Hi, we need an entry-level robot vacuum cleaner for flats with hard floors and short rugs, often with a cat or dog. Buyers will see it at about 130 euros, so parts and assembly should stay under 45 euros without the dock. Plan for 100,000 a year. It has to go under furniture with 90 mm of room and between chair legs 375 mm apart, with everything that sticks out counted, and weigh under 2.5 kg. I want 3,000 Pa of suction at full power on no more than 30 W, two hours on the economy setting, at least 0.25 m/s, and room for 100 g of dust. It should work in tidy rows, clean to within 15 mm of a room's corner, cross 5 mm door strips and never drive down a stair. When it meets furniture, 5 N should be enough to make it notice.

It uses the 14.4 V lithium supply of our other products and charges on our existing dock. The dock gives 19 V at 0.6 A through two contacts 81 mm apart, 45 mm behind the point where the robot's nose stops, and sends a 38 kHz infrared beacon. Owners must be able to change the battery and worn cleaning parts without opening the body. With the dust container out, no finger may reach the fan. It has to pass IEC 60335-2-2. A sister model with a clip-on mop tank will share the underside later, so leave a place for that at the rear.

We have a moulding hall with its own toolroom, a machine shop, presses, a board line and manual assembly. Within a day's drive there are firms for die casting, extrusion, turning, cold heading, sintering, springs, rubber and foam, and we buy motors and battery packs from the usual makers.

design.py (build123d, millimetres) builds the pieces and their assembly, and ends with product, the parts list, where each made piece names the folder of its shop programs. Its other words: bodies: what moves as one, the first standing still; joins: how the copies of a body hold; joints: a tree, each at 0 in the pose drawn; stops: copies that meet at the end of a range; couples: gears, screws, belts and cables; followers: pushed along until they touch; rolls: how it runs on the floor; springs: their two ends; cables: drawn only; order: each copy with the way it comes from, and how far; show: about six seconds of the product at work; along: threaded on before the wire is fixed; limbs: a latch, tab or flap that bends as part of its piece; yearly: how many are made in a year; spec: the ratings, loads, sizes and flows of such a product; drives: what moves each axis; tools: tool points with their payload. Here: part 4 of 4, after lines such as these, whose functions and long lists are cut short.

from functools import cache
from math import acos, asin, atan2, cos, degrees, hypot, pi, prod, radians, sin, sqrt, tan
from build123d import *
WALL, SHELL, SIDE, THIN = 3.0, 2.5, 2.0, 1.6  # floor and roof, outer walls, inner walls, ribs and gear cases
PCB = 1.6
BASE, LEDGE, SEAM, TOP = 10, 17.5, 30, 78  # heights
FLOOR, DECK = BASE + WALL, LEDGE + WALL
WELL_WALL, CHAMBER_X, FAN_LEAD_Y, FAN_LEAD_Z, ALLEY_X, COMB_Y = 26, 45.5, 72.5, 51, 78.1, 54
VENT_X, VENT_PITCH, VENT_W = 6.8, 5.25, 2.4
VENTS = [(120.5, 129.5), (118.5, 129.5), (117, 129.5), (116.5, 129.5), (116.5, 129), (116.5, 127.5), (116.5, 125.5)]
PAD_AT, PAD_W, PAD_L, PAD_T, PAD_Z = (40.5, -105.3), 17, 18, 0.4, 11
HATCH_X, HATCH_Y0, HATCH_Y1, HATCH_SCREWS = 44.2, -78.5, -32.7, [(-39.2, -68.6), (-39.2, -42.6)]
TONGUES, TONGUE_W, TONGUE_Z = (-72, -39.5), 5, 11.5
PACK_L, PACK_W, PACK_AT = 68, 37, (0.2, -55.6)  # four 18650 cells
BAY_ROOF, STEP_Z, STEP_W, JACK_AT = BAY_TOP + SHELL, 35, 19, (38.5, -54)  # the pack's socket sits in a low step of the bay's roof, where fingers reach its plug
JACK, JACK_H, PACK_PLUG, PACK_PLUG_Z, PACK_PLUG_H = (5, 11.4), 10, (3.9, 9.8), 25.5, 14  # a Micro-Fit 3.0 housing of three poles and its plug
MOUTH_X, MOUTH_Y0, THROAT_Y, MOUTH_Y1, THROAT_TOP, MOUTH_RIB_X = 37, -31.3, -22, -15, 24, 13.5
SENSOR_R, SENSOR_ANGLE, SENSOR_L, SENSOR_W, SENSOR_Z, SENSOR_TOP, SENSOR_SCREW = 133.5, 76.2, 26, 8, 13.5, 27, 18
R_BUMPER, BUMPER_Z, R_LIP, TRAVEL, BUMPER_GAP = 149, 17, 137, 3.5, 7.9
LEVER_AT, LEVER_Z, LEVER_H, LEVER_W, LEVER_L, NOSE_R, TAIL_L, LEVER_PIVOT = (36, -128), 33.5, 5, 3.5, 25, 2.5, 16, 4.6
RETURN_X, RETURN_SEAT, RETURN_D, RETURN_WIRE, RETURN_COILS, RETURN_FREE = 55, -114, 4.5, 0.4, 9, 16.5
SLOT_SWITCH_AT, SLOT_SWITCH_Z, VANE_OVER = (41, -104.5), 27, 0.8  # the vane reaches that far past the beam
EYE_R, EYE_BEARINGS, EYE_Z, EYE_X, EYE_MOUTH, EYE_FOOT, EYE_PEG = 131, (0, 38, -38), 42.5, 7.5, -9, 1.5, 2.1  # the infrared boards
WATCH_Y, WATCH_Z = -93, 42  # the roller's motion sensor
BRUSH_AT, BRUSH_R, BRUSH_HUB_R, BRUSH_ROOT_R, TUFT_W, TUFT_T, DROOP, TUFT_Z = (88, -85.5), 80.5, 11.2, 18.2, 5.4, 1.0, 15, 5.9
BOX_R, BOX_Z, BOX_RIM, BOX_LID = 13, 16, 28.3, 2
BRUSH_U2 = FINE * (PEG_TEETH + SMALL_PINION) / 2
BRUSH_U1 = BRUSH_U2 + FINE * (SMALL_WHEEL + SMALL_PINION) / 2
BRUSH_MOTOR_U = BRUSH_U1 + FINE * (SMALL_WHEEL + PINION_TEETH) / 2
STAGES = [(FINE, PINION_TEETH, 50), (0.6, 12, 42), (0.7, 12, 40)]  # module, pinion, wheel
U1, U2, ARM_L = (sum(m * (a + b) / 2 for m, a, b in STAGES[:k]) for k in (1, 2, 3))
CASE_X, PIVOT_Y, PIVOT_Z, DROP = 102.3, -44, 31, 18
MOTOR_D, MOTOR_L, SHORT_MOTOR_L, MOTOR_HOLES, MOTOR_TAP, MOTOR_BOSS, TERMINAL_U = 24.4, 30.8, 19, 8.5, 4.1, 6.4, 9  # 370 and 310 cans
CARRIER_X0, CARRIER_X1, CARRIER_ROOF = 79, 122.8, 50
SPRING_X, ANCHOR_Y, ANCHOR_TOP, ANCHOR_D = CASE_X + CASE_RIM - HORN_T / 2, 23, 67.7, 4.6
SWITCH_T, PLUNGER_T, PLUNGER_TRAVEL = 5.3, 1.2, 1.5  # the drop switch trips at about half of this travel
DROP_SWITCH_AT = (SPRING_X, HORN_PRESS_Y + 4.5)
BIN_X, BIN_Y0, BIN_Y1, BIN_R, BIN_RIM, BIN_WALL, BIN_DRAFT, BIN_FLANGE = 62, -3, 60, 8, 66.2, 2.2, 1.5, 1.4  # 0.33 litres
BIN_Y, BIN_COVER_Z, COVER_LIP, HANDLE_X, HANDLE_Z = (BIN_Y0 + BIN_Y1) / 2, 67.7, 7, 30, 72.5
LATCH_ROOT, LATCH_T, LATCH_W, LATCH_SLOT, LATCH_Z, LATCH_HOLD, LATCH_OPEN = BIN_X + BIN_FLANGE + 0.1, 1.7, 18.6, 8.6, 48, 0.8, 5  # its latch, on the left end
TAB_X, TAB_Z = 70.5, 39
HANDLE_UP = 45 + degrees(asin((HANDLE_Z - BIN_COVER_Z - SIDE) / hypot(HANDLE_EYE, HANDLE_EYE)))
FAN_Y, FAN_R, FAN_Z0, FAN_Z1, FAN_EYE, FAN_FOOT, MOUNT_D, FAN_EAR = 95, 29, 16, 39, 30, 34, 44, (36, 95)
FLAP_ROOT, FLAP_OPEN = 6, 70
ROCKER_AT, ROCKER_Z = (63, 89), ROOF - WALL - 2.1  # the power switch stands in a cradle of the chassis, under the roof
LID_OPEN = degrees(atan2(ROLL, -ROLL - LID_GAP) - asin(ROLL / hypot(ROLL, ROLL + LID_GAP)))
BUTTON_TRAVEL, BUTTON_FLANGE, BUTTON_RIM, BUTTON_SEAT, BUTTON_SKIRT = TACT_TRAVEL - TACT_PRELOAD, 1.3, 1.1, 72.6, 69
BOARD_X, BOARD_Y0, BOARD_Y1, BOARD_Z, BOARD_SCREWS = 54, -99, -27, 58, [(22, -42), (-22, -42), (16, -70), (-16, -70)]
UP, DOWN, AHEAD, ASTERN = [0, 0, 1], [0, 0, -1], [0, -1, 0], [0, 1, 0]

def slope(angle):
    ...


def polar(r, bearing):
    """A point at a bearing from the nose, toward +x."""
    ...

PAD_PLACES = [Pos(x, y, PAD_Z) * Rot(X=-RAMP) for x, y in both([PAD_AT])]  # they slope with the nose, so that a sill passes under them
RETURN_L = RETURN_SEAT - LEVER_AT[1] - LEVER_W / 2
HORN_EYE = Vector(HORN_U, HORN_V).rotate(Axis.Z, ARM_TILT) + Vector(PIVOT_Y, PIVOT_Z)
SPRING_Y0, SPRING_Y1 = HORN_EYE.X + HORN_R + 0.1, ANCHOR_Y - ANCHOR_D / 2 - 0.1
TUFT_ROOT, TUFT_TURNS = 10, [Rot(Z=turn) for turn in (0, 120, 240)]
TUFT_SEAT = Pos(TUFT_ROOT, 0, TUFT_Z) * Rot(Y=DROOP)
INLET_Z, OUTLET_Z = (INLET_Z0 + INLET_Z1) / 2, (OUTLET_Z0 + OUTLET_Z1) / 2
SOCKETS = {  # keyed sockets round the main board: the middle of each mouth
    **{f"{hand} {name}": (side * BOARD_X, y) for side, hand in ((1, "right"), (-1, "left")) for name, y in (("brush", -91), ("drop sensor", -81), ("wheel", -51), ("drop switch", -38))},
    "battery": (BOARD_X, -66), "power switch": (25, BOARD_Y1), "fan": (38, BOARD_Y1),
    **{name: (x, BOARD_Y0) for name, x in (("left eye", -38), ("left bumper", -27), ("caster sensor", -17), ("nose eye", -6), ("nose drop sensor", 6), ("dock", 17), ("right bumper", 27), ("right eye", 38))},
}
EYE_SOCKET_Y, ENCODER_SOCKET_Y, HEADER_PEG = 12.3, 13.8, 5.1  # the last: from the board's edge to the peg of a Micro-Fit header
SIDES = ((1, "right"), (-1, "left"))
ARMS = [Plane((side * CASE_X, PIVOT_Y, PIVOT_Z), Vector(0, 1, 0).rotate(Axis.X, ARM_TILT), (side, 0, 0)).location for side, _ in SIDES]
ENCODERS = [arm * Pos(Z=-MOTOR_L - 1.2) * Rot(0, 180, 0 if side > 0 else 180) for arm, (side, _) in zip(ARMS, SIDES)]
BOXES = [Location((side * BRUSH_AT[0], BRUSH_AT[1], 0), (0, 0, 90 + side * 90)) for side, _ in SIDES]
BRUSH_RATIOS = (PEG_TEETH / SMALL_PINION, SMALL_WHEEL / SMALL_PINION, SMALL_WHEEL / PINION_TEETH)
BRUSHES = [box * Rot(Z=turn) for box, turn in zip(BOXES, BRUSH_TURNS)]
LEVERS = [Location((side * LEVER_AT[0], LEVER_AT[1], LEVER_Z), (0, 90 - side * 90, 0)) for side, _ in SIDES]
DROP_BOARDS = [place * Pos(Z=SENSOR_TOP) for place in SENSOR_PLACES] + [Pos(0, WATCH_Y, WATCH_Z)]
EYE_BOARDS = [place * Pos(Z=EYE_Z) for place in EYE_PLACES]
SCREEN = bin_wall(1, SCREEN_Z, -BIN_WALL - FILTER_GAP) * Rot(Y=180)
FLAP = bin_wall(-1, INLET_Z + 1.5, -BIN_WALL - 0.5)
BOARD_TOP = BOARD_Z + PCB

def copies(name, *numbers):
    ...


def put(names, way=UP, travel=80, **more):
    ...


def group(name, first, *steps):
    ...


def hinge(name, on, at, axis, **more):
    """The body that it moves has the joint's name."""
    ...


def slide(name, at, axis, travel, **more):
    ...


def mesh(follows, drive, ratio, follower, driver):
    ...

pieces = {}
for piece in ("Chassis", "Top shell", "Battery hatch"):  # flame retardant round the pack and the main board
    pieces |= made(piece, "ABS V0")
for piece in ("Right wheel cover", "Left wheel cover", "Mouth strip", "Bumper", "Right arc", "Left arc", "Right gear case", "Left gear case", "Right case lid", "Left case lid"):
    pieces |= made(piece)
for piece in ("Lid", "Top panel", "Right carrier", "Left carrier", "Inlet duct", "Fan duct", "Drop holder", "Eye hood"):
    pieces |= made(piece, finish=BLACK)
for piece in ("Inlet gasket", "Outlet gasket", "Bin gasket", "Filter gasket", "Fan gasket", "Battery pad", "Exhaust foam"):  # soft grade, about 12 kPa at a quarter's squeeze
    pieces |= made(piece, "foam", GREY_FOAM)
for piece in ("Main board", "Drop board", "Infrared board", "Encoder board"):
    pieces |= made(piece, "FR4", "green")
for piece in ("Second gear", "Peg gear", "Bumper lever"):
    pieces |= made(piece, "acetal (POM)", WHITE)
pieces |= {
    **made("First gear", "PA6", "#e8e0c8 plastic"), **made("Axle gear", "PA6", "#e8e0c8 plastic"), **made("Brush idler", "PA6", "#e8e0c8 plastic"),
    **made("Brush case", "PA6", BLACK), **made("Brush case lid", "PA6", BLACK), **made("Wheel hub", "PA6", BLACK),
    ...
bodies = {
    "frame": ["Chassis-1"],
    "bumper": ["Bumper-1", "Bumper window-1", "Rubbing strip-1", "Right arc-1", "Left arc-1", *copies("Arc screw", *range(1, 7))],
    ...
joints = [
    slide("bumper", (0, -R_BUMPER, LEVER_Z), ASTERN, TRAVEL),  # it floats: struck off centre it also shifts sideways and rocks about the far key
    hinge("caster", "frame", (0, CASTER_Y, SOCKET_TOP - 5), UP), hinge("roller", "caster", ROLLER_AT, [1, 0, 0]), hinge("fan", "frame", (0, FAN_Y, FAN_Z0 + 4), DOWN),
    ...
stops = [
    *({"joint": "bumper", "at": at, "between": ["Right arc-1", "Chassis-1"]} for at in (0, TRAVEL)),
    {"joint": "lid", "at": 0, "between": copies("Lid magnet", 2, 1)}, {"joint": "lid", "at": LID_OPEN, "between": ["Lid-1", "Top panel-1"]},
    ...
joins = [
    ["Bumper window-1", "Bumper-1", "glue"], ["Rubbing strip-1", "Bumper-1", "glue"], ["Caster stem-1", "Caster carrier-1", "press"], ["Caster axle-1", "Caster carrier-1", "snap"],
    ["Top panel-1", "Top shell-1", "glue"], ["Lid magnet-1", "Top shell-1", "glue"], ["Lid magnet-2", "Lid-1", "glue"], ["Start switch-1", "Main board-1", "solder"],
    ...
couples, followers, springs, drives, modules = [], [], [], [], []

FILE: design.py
for k, (side, hand) in enumerate(SIDES, 1):
    arm, box, out, inward, Hand = ARMS[k - 1], BOXES[k - 1], [side, 0, 0], [-side, 0, 0], hand.title()
    case, case_lid, carrier = f"{Hand} gear case-1", f"{Hand} case lid-1", f"{Hand} carrier-1"
    on_arm, on_box = (lambda u, w: (arm * Pos(u, 0, w)).position), (lambda u, z: (box * Pos(u, 0, z)).position)
    two, three, tufts = (k, k + 2), (k, k + 2, k + 4), copies("Tuft", k, k + 2, k + 4)
    bodies |= {
        f"{hand} arm": [case, case_lid, f"Wheel motor-{k}", f"Encoder board-{k}", *copies("Case screw", *three), *copies("Wheel motor screw", *two), *copies("Gear pin", *two), *copies("Bush", *two)],
        f"{hand} wheel": [f"Tyre-{k}", f"Wheel hub-{k}", f"Axle-{k}", f"Axle gear-{k}"], f"{hand} second gear": [f"Second gear-{k}"], f"{hand} first gear": [f"First gear-{k}"],
        f"{hand} wheel rotor": [f"Wheel rotor-{k}", f"Wheel pinion-{k}", f"Encoder magnet-{k}"], f"{hand} drop plunger": [f"Drop switch plunger-{k}"],
        f"{hand} brush": [f"Brush hub-{k}", f"Peg gear-{k}", *tufts], f"{hand} second idler": [f"Brush idler-{k + 2}"], f"{hand} first idler": [f"Brush idler-{k}"],
        f"{hand} brush rotor": [f"Brush rotor-{k}", f"Brush pinion-{k}"], f"{hand} lever": [f"Bumper lever-{k}"],
    }
    joints += [
        hinge(f"{hand} arm", "frame", on_arm(0, 0), [-1, 0, 0], range=[0, DROP], lifted=True),
        *(hinge(f"{hand} {name}", f"{hand} arm", on_arm(u, w), [1, 0, 0]) for name, u, w in (("wheel", ARM_L, 0), ("second gear", U2, 8), ("first gear", U1, 6), ("wheel rotor", 0, -10))),
        *(hinge(f"{hand} {name}", "frame", on_box(u, z), [0, 0, -side]) for name, u, z in (("brush", 0, BOX_Z), ("second idler", BRUSH_U2, 22), ("first idler", BRUSH_U1, 24), ("brush rotor", BRUSH_MOTOR_U, 40))),
        hinge(f"{hand} lever", "frame", LEVERS[k - 1].position, [0, 0, side], range=[0, 9]),
        slide(f"{hand} drop plunger", (side * SPRING_X, DROP_SWITCH_AT[1] - 2, CARRIER_ROOF + SIDE + SWITCH_T / 2), ASTERN, PLUNGER_TRAVEL),
    ]
    stops += [{"joint": f"{hand} arm", "at": angle, "between": [case, carrier]} for angle in (0, DROP)]
    couples += [
        mesh(f"{hand} second gear", f"{hand} wheel", STAGES[2][2] / STAGES[2][1], f"Second gear-{k}", f"Axle gear-{k}"),
        mesh(f"{hand} first gear", f"{hand} second gear", STAGES[1][2] / STAGES[1][1], f"First gear-{k}", f"Second gear-{k}"),
        mesh(f"{hand} wheel rotor", f"{hand} first gear", STAGES[0][2] / STAGES[0][1], f"Wheel pinion-{k}", f"First gear-{k}"),
        mesh(f"{hand} second idler", f"{hand} brush", BRUSH_RATIOS[0], f"Brush idler-{k + 2}", f"Peg gear-{k}"),
        mesh(f"{hand} first idler", f"{hand} second idler", BRUSH_RATIOS[1], f"Brush idler-{k}", f"Brush idler-{k + 2}"),
        mesh(f"{hand} brush rotor", f"{hand} first idler", BRUSH_RATIOS[2], f"Brush pinion-{k}", f"Brush idler-{k}"),
    ]
    followers += [{"joint": f"{hand} lever", "between": [f"Bumper lever-{k}", "Bumper-1"], "toward": -1},
                  {"joint": f"{hand} drop plunger", "between": [f"Drop switch plunger-{k}", case], "toward": -1}]
    springs += [
        {"copy": f"Wheel spring-{k}", "from": [f"{hand} arm", [side * SPRING_X, SPRING_Y0, HORN_EYE.Y]], "to": ["frame", [side * SPRING_X, SPRING_Y1, HORN_EYE.Y]]},
        {"copy": f"Lever spring-{k}", "from": [f"{hand} lever", [side * RETURN_X, RETURN_SEAT - RETURN_L, LEVER_Z]], "to": ["frame", [side * RETURN_X, RETURN_SEAT, LEVER_Z]]},
    ]
    # 3 and 13 mN m through 58.3 : 1; 1.1 and 4.5 mN m through 42.8 : 1; each at 80 per cent
    drives += [{"joint": f"{hand} wheel", "by": [f"Wheel motor-{k}", f"Wheel rotor-{k}"], "rated": 0.14, "peak": 0.6, "speed": 490},
               {"joint": f"{hand} brush", "by": [f"Brush motor-{k}", f"Brush rotor-{k}"], "rated": 0.035, "peak": 0.15, "speed": 890}]
    joins += [
        [f"Bush-{k}", case, "press"], [f"Bush-{k + 2}", case_lid, "press"], [f"Axle-{k}", f"Axle gear-{k}", "press"], [f"Axle-{k}", f"Wheel hub-{k}", "press"],
        [f"Tyre-{k}", f"Wheel hub-{k}", "overmould"], [f"Wheel pinion-{k}", f"Wheel rotor-{k}", "press"], [f"Encoder magnet-{k}", f"Wheel rotor-{k}", "press"],
        [f"Encoder board-{k}", f"Wheel motor-{k}", "solder"], [f"Brush pinion-{k}", f"Brush rotor-{k}", "press"], [f"Brush hub-{k}", f"Peg gear-{k}", "snap"],
        *([f"Brush hub-{k}", tuft, "overmould"] for tuft in tufts), [f"Hinge pin-{k}", "Lid-1", "press"], [f"Handle pin-{k}", "Bin cover-1", "press"],
        [f"Cover pin-{k}", "Bin cover-1", "press"], [f"Round plug-{k}", "Chassis-1", "snap"],
        [f"Charging pad-{k}", "Chassis-1", "stake"],  # its tabs are folded over, not upset
    ]
    modules += [
        group(f"{hand} axle", f"Axle-{k}", put(f"Axle gear-{k}", out, 20)), group(f"{hand} case lid", case_lid, put(f"Bush-{k + 2}", inward, 12)),
        group(f"{hand} tyred wheel", f"Wheel hub-{k}", put(f"Tyre-{k}", inward, 20)),  # the tyre is moulded onto the hub, not pushed on
        group(f"{hand} gear arm", case, put(f"Bush-{k}", inward, 25), put([f"Wheel motor-{k}", f"Wheel rotor-{k}"], inward, 35), put(copies("Wheel motor screw", *two), out, 20),
              put(f"Wheel pinion-{k}", out, 15), put(f"Encoder board-{k}", inward, 10), put(f"Encoder magnet-{k}", inward, 10), put(copies("Gear pin", *two), out, 20),
              put(f"First gear-{k}", out, 20), put(f"Second gear-{k}", out, 20), put(f"@{hand} axle", out, 40), put(f"@{hand} case lid", out, 15), put(copies("Case screw", *three), out, 15),
              put(f"@{hand} tyred wheel", inward, 45)),
        group(f"{hand} carrier", carrier, put([f"Drop switch-{k}", f"Drop switch plunger-{k}"], UP, 25), put(copies("Drop switch screw", *two), UP, 25)),
        group(f"{hand} brush motor", f"Brush case lid-{k}", put([f"Brush motor-{k}", f"Brush rotor-{k}"], UP, 15), put(copies("Brush motor screw", *two), DOWN, 15), put(f"Brush pinion-{k}", DOWN, 15)),
        group(f"{hand} brush drive", f"Brush case-{k}", put(f"Peg gear-{k}", UP, 30), put(copies("Brush pin", *two), UP, 20), put(f"Brush idler-{k + 2}", UP, 20), put(f"Brush idler-{k}", UP, 20),
              put(f"@{hand} brush motor", UP, 15), put(f"Felt washer-{k}", DOWN, 15)),
        # the hub is moulded round the tufts, which are not pushed in
        group(f"{hand} side brush", f"Brush hub-{k}", *(put(tuft, list((BRUSHES[k - 1] * turn * TUFT_SEAT).x_axis.direction), 12) for tuft, turn in zip(tufts, TUFT_TURNS))),
    ]
drives.append({"joint": "fan", "by": ["Blower-1", "Impeller-1"], "rated": 0.0055, "peak": 0.01, "speed": 168000})  # 69 m/s at the impeller's rim

order = [
    *modules,
    group("caster", "Caster carrier-1", put("Caster stem-1", UP, 15), group("roller on its axle", "Caster roller-1", put("Caster axle-1", [1, 0, 0], 30)), put("@roller on its axle", DOWN, 25)),
    group("inlet", "Inlet duct-1", put("Inlet gasket-1", ASTERN, 10)),
    group("hood", "Fan duct-1", put("Outlet gasket-1", AHEAD, 10), put("Fan gasket-1", DOWN, 10)),
    group("controller", "Main board-1", put(["Start switch-1", "Start switch plunger-1"], UP, 10)),
    group("lid", "Lid-1", put("Lid magnet-2", DOWN, 10), put("Hinge pin-1", [1, 0, 0], 12), put("Hinge pin-2", [-1, 0, 0], 12)),
    group("top", "Top shell-1", put("Lid magnet-1", UP, 15)),
    group("bumper", "Bumper-1", put("Bumper window-1", ASTERN, 150), put("Rubbing strip-1", AHEAD, 135)),
    group("filters", "Screen frame-1", *(put(layer, list(-SCREEN.z_axis.direction), 15) for layer in ("Screen mesh-1", "Pleated filter-1", "Filter gasket-1"))),
    group("bin cover", "Bin cover-1", put("Bin gasket-1", DOWN, 35), put("Bin handle-1", UP, 10), put("Handle pin-1", [1, 0, 0], 40), put("Handle pin-2", [-1, 0, 0], 40)),
    group("bin", "Bin-1", {"put": ["Inlet flap-1"], "path": [[0, 8, 0], [0, 0, 45]]}, put("@filters", list(SCREEN.y_axis.direction), 60), put("@bin cover", UP, 40),
          put("Cover pin-1", ASTERN, 35), put("Cover pin-2", AHEAD, 35)),
    {"put": ["Chassis-1"]}, put(copies("Charging pad", 1, 2), list(-PAD_PLACES[0].z_axis.direction), 15), put(copies("Round plug", 1, 2), DOWN, 15),
    put(copies("Drop window", 1, 2, 3)), put(copies("Drop holder", 1, 2, 3)), put("@caster", DOWN, 45),
    {"put": ["Caster clip-1"], "path": [[-8, 0, 0], [0, 0, 25]]}, put(copies("Drop board", 1, 2, 3, 4)), put(copies("Drop board screw", 1, 2, 3, 4)),
    put(copies("Bumper switch", 1, 2)), put(copies("Bumper switch screw", 1, 2)), put(copies("Bumper lever", 1, 2)), put(copies("Lever screw", 1, 2)), put(copies("Lever spring", 1, 2)),
    put("Right wheel cover-1", DOWN, 30), put("Left wheel cover-1", DOWN, 30), put(copies("Cover screw", *range(1, 7)), DOWN, 30),
    put("@right gear arm"), put("@left gear arm"), put("@right carrier"), put("@left carrier"), put(copies("Carrier screw", *range(1, 7))),
    put(copies("Wheel spring", 1, 2), UP, 20), put(copies("Anchor screw", 1, 2), UP, 25),
    put("@right brush drive"), put("@left brush drive"), put(copies("Brush case screw", *range(1, 7))),
    put(copies("Infrared board", 1, 2, 3)), put(copies("Eye hood", 1, 2, 3)), put(copies("Infrared board screw", 1, 2, 3)),
    put("@inlet"), put(copies("Inlet duct screw", 1, 2)), {"put": ["Exhaust foam-1"], "path": [[6, 0, 0], [0, 0, 60]]},
    put("Fan mount-1"), put(["Blower-1", "Impeller-1"]), put("@hood"), put(copies("Fan duct screw", 1, 2)),
    put("Battery socket-1"), put("@controller"), put(copies("Main board screw", 1, 2, 3, 4)), put("Power switch-1"), put("@top"), put(copies("Shell screw", *range(1, 11)), DOWN, 75),
    put("@bumper"), put("Right arc-1", DOWN, 25), put("Left arc-1", DOWN, 25), put(copies("Arc screw", *range(1, 7)), DOWN, 30),
    put("Scraper blade-1", DOWN, 15), put("Mouth strip-1", DOWN, 15), put(copies("Strip screw", *range(1, 6)), DOWN, 20),
    put("Battery pad-1", DOWN, 60), put("Battery plug-1", DOWN, 60), put("Battery-1", DOWN, 60),
    {"put": ["Battery hatch-1"], "turn": {"at": [HATCH_X, 0, TONGUE_Z], "axis": AHEAD, "angle": 8}, "path": [[-4, 0, -0.6], [0, 0, -20]]}, put(copies("Hatch screw", 1, 2), DOWN, 20),
    put("@right side brush", DOWN, 15), put("@left side brush", DOWN, 15), put("@bin"), put("@lid", UP, 15), put("Button-1", UP, 20), put("Top panel-1", UP, 15),
]


def lead(d, colours, corners, side=1, first="frame", board=None):
    """Cores side by side along corners that are rounded to over three diameters. Their row is level at the last corner; the first is on the body `first`.
    Where they start on a `board`, their first run twists into the row of its socket, the first core on pin 1."""
    spots, count = [Vector(side * x, y, z) for x, y, z in corners], len(colours)
    ways, radius = [(b - a).normalized() for a, b in zip(spots, spots[1:])], (2.7 + count / 2) * d
    row = ways[-1].cross(Vector(UP)).normalized()
    stations = [(spots[-1], ways[-1], row)]
    for corner, before, after in reversed(list(zip(spots[1:], ways, ways[1:]))):
        angle = before.get_angle(after)
        stations.append((corner + after * radius * slope(angle / 2), after, row))
        row = row.rotate(Axis((0, 0, 0), after.cross(before)), angle)
        stations.append((corner - before * radius * slope(angle / 2), before, row))
    bend, twist = stations[-1][0], row.get_signed_angle(board.x_axis.direction, ways[0]) if board else 0
    stations += [(bend + (spots[0] - bend) * k, ways[0], row.rotate(Axis((0, 0, 0), ways[0]), twist * k)) for k in ((0.5, 1) if board else (1,))]
    return [{"d": d, "finish": f"{colour} plastic",
             "through": [["frame" if k else first, [round(c, 2) for c in at + row * (core - (count - 1) / 2) * d], [round(c, 3) for c in way]] for k, (at, way, row) in enumerate(stations[::-1])]}
            for core, colour in enumerate(colours)]


def plugged(name, reach, offset=0):
    """The last two corners of a lead, straight into a socket of the main board, drawn as on the right side."""
    x, y = SOCKETS[name]
    out = Vector(1, 0) if x == BOARD_X else Vector(0, 1 if y == BOARD_Y1 else -1)
    mouth = Vector(x, y, PLUG_Z) + Vector(abs(out.Y), out.X) * offset
    return [tuple(mouth + out * reach), tuple(mouth - out * (5 if name in ("battery", "power switch") else 2))]


# Supply rails
#   VM     14.4 V from the pack through a 5 A fuse and the power switch, on 8.5 A plugs; 2.1 A running, 4.2 A on a full pack with wheels and brushes all stalled
#   +5V    step-down converter from VM, 2 A; sounder and the 3.3 V regulator
#   +3V3   linear regulator from +5V, 0.8 A; controller, gyroscope, radio and all sensors
#   DOCK   19 V, 0.6 A from the charging pads. It alone feeds the CN3704 charger, which wakes a flat pack, holds 0.5 A and 16.8 V, watches the thermistor and ends the charge
# The pack's own lead lies in a loop beside it, long enough to lift the pack out of the bay and then pull its plug.
# The leads of the fan and the power switch lie low in a comb and between the right carrier and a tower, clear of all that the top shell brings down.
# Loads and inputs, each on its own keyed socket of the main board; there the leads are drawn without their plugs
#   wheel motors           a DRV8870 bridge each, limited to 0.7 A, and a 0.3 A PTC that opens on a jam; five-core ribbon to the encoder board, which also carries the Hall switch's pulses
#   brush motors           an AO3400A low-side switch each, with diode and shunt, 0.56 A stalled on a full pack; two wires
#   fan                    its own driver, 1.5 A from VM, with speed input and pulse output; four cores
#   drop and caster boards pulsed lamp, one analog input each with a steady pull-up, read with the lamp on and off; three-core ribbon
#   infrared boards        3.3 V, one input each and a common switch for their lamps; four-core ribbon
#   bumper switches        pulsed lamp, one input each; three-core ribbon
#   wheel drop switches    one input each, which stops all drives; two wires, on COM (toward -x on both sides) and NO (in the middle)
#   start switch           on the main board; the power switch cuts every drive. There are no brakes.
PLUG_Z, SIGNAL, WIRE, HEAVY, POWER, ALLEY_Z, LOOP_Z = BOARD_TOP + 2.6, 0.8, 1.0, 1.5, 1.8, 30, FLOOR + 3.5
THREE, FOUR = ("red", "white", "black"), ("white", "red", "black", "yellow")
FAN_CORES = ("white", "yellow", "black", "red")  # speed, pulses, ground, VM
pack_end, loop_y, jack_z, header_y = PACK_AT[0] + PACK_L / 2, JACK_AT[1] - 15.2, STEP_Z + JACK_H - 3, SOCKETS["battery"][1]
tab = (PAD_PLACES[0] * Pos(0, PAD_L / 2 - 2, WALL + 0.05 + PAD_T)).position
nose_eye, side_eye = (polar(EYE_R - EYE_SOCKET_Y, bearing) for bearing in EYE_BEARINGS[:2])
eye_top, drop_top, fan_side, lug_z = EYE_Z + PCB + 5, PCB + 2.9, sqrt(FAN_R ** 2 - (FAN_Y - FAN_LEAD_Y) ** 2), ROCKER_Z - 15.5
cables = [
    *lead(POWER, THREE, [(*JACK_AT, PACK_PLUG_Z), (*JACK_AT, LOOP_Z), (JACK_AT[0], loop_y, LOOP_Z), (JACK_AT[0], loop_y, 30), (pack_end, loop_y, 35)]),
    *lead(POWER, THREE[::-1], [(JACK_AT[0] + JACK[0] / 2, JACK_AT[1], jack_z), (49, JACK_AT[1], jack_z), (58, header_y, jack_z), (72, header_y, jack_z), *plugged("battery", 18)]),
    *(core for u, v, z, y in ((-1.5, -3.5, ALLEY_Z + 5.5, -12), (1.5, 3.5, ALLEY_Z + 3.4, -14.2)) for core in
      lead(POWER, ["red"], [(ROCKER_AT[0] + 2.4, ROCKER_AT[1] + v, lug_z), (ALLEY_X, ROCKER_AT[1] + v, lug_z), (ALLEY_X, ROCKER_AT[1] + v, z), (ALLEY_X, y, z), (ALLEY_X, y, PLUG_Z),
                            *plugged("power switch", y - BOARD_Y1, u)])),
    *lead(WIRE, FAN_CORES, [(fan_side, FAN_LEAD_Y, ALLEY_Z), (37, FAN_LEAD_Y, ALLEY_Z), (37, FAN_LEAD_Y, FAN_LEAD_Z), (54, FAN_LEAD_Y, FAN_LEAD_Z), (54, FAN_LEAD_Y, ALLEY_Z),
                            (ALLEY_X, FAN_LEAD_Y, ALLEY_Z), (ALLEY_X, -19, ALLEY_Z), (ALLEY_X, -19, PLUG_Z), *plugged("fan", 8)]),
    *lead(HEAVY, ["black"], [tuple(tab), (tab.X, tab.Y, 44), (18, -112, 44), *plugged("dock", 13, 1)]),
    *lead(HEAVY, ["red"], [(-tab.X, tab.Y, tab.Z), (-tab.X, tab.Y, 39), (-25, -110.5, 39), (16, -110.5, 39), *plugged("dock", 11.5, -1)]),
    *lead(SIGNAL, FOUR, [(*nose_eye, eye_top), (*nose_eye, PLUG_Z), *plugged("nose eye", 8)]),
    *lead(SIGNAL, THREE, [(0, -SENSOR_R, SENSOR_TOP + drop_top), (0, -SENSOR_R, 37), (16, -131, 37), (16, -128, PLUG_Z), *plugged("nose drop sensor", 15)]),
    *lead(SIGNAL, THREE, [(0, WATCH_Y, WATCH_Z + drop_top), (0, WATCH_Y, 52), (-17, -110, 52), *plugged("caster sensor", 11)]),
]
for (side, hand), drop_board, eye_board in zip(SIDES, DROP_BOARDS[1:], EYE_BOARDS[1:]):
    encoder = (ENCODERS[0] * Pos(0, ENCODER_SOCKET_Y, PCB + 5)).position
    drop, slot_top = polar(SENSOR_R, SENSOR_ANGLE), (SLOT_SWITCH_AT[0], LEVER_AT[1] + TAIL_L + 3.2)
    motor_x, motor_z = BRUSH_AT[0] - BRUSH_MOTOR_U, BOX_RIM + BOX_LID + SHORT_MOTOR_L + 3
    pin_y, pin_z = DROP_SWITCH_AT[1] + 7.1, CARRIER_ROOF + SIDE + SWITCH_T / 2 + 0.3
    cables += [
        *lead(SIGNAL, ("black", "white", "red", "blue", "yellow"), [tuple(encoder), (BOARD_X, encoder.Y, encoder.Z), (BOARD_X, -52, 52), (72, -52, 52), *plugged("right wheel", 18)], side, f"{hand} arm"),
        *lead(WIRE, ["red"], [(motor_x + TERMINAL_U + 0.6, BRUSH_AT[1], motor_z), (68, BRUSH_AT[1], motor_z), *plugged("right brush", 14, 1)], side),
        *lead(WIRE, ["black"], [(motor_x - TERMINAL_U, BRUSH_AT[1] - 0.6, motor_z), (motor_x - TERMINAL_U, -92, motor_z), (70, -92, motor_z), *plugged("right brush", 16, -1)], side),
        *lead(SIGNAL, THREE, [(*drop, SENSOR_TOP + drop_top), (*drop, 57), (119, -62, 57), *plugged("right drop sensor", 18)], side, board=drop_board),
        *(core for u, v, lift in ((5.1, -1, -0.8), (0, 1, 0.5)) for core in
          lead(WIRE, ["yellow"], [(SPRING_X - side * u, pin_y, pin_z + lift), (96, pin_y, pin_z + lift), *plugged("right drop switch", 14, v)], side)),
        *lead(SIGNAL, FOUR, [(*side_eye, eye_top), (*side_eye, PLUG_Z), (66, -116, PLUG_Z), *plugged("right eye", 17)], side, board=eye_board),
        *lead(SIGNAL, THREE, [(*slot_top, SLOT_SWITCH_Z + 10), (*slot_top, 52), (27, -111, 52), *plugged("right bumper", 12)], side),
    ]

product = {
    "name": "Robot vacuum cleaner", "yearly": 100000,
    "pieces": pieces, "bodies": bodies, "joins": joins, "joints": joints, "stops": stops, "couples": couples, "followers": followers, "springs": springs, "drives": drives, "cables": cables, "order": order,
    "rolls": {"along": AHEAD, "wheels": [["right wheel", "Tyre-1"], ["left wheel", "Tyre-2"], ["roller", "Caster roller-1"]]},
    "limbs": [{"name": "flap", "of": "Inlet flap-1", "box": [[-40, -12, -1], [40, FLAP_ROOT, 1.5]], "at": list((FLAP * Pos(0, FLAP_ROOT, 0.25)).position), "axis": [1, 0, 0], "range": [0, FLAP_OPEN]},
              {"name": "latch", "of": "Bin cover-1", "box": [[-TAB_X - 1, BIN_Y - LATCH_W, TAB_Z - 1], [0.3 - LATCH_ROOT, BIN_Y + LATCH_W, BIN_RIM]],
               "at": [-LATCH_ROOT - LATCH_T / 2, BIN_Y, BIN_RIM], "axis": ASTERN, "range": [0, LATCH_OPEN]}],
    "tools": [{"on": "Bin-1", "at": [0, BIN_Y, SEAM], "payload_kg": 0.1}],
    "show": [
        {"move": {"button": BUTTON_TRAVEL}, "seconds": 0.3},
        {"move": {"button": 0, "roll": 300, "right brush": 720, "left brush": 720, "fan": 3600, "flap": FLAP_OPEN}, "seconds": 2, "steady": True},
        {"move": {"bumper": TRAVEL}, "seconds": 0.3},
        {"move": {"bumper": 0, "roll": 200, "caster": 180, "right brush": 1080, "left brush": 1080, "fan": 5400}, "seconds": 1, "steady": True},
        {"move": {"lid": LID_OPEN, "flap": 0}, "seconds": 1}, {"move": {"bin": 60, "handle": HANDLE_UP}, "seconds": 1},
    ],
    "spec": {"size": [338, None, TOP], "grams": 2220, "volts": 14.4, "watts": 30, "run_hours": 2,  # 30 W at full suction; the two hours are at the economy setting's 12 W
             "flows": [{"of": "air", "bar": 0.03, "in": [0, (MOUTH_Y0 + MOUTH_Y1) / 2, BASE + 2], "out": [0, BIN_Y, INLET_Z], "open": {"flap": FLAP_OPEN}, "bore": 5},
                       {"of": "air", "bar": 0.03, "in": [0, BIN_Y1 + 5, OUTLET_Z], "out": [VENT_X, sum(VENTS[0]) / 2, LEDGE], "bore": 2}]},
}
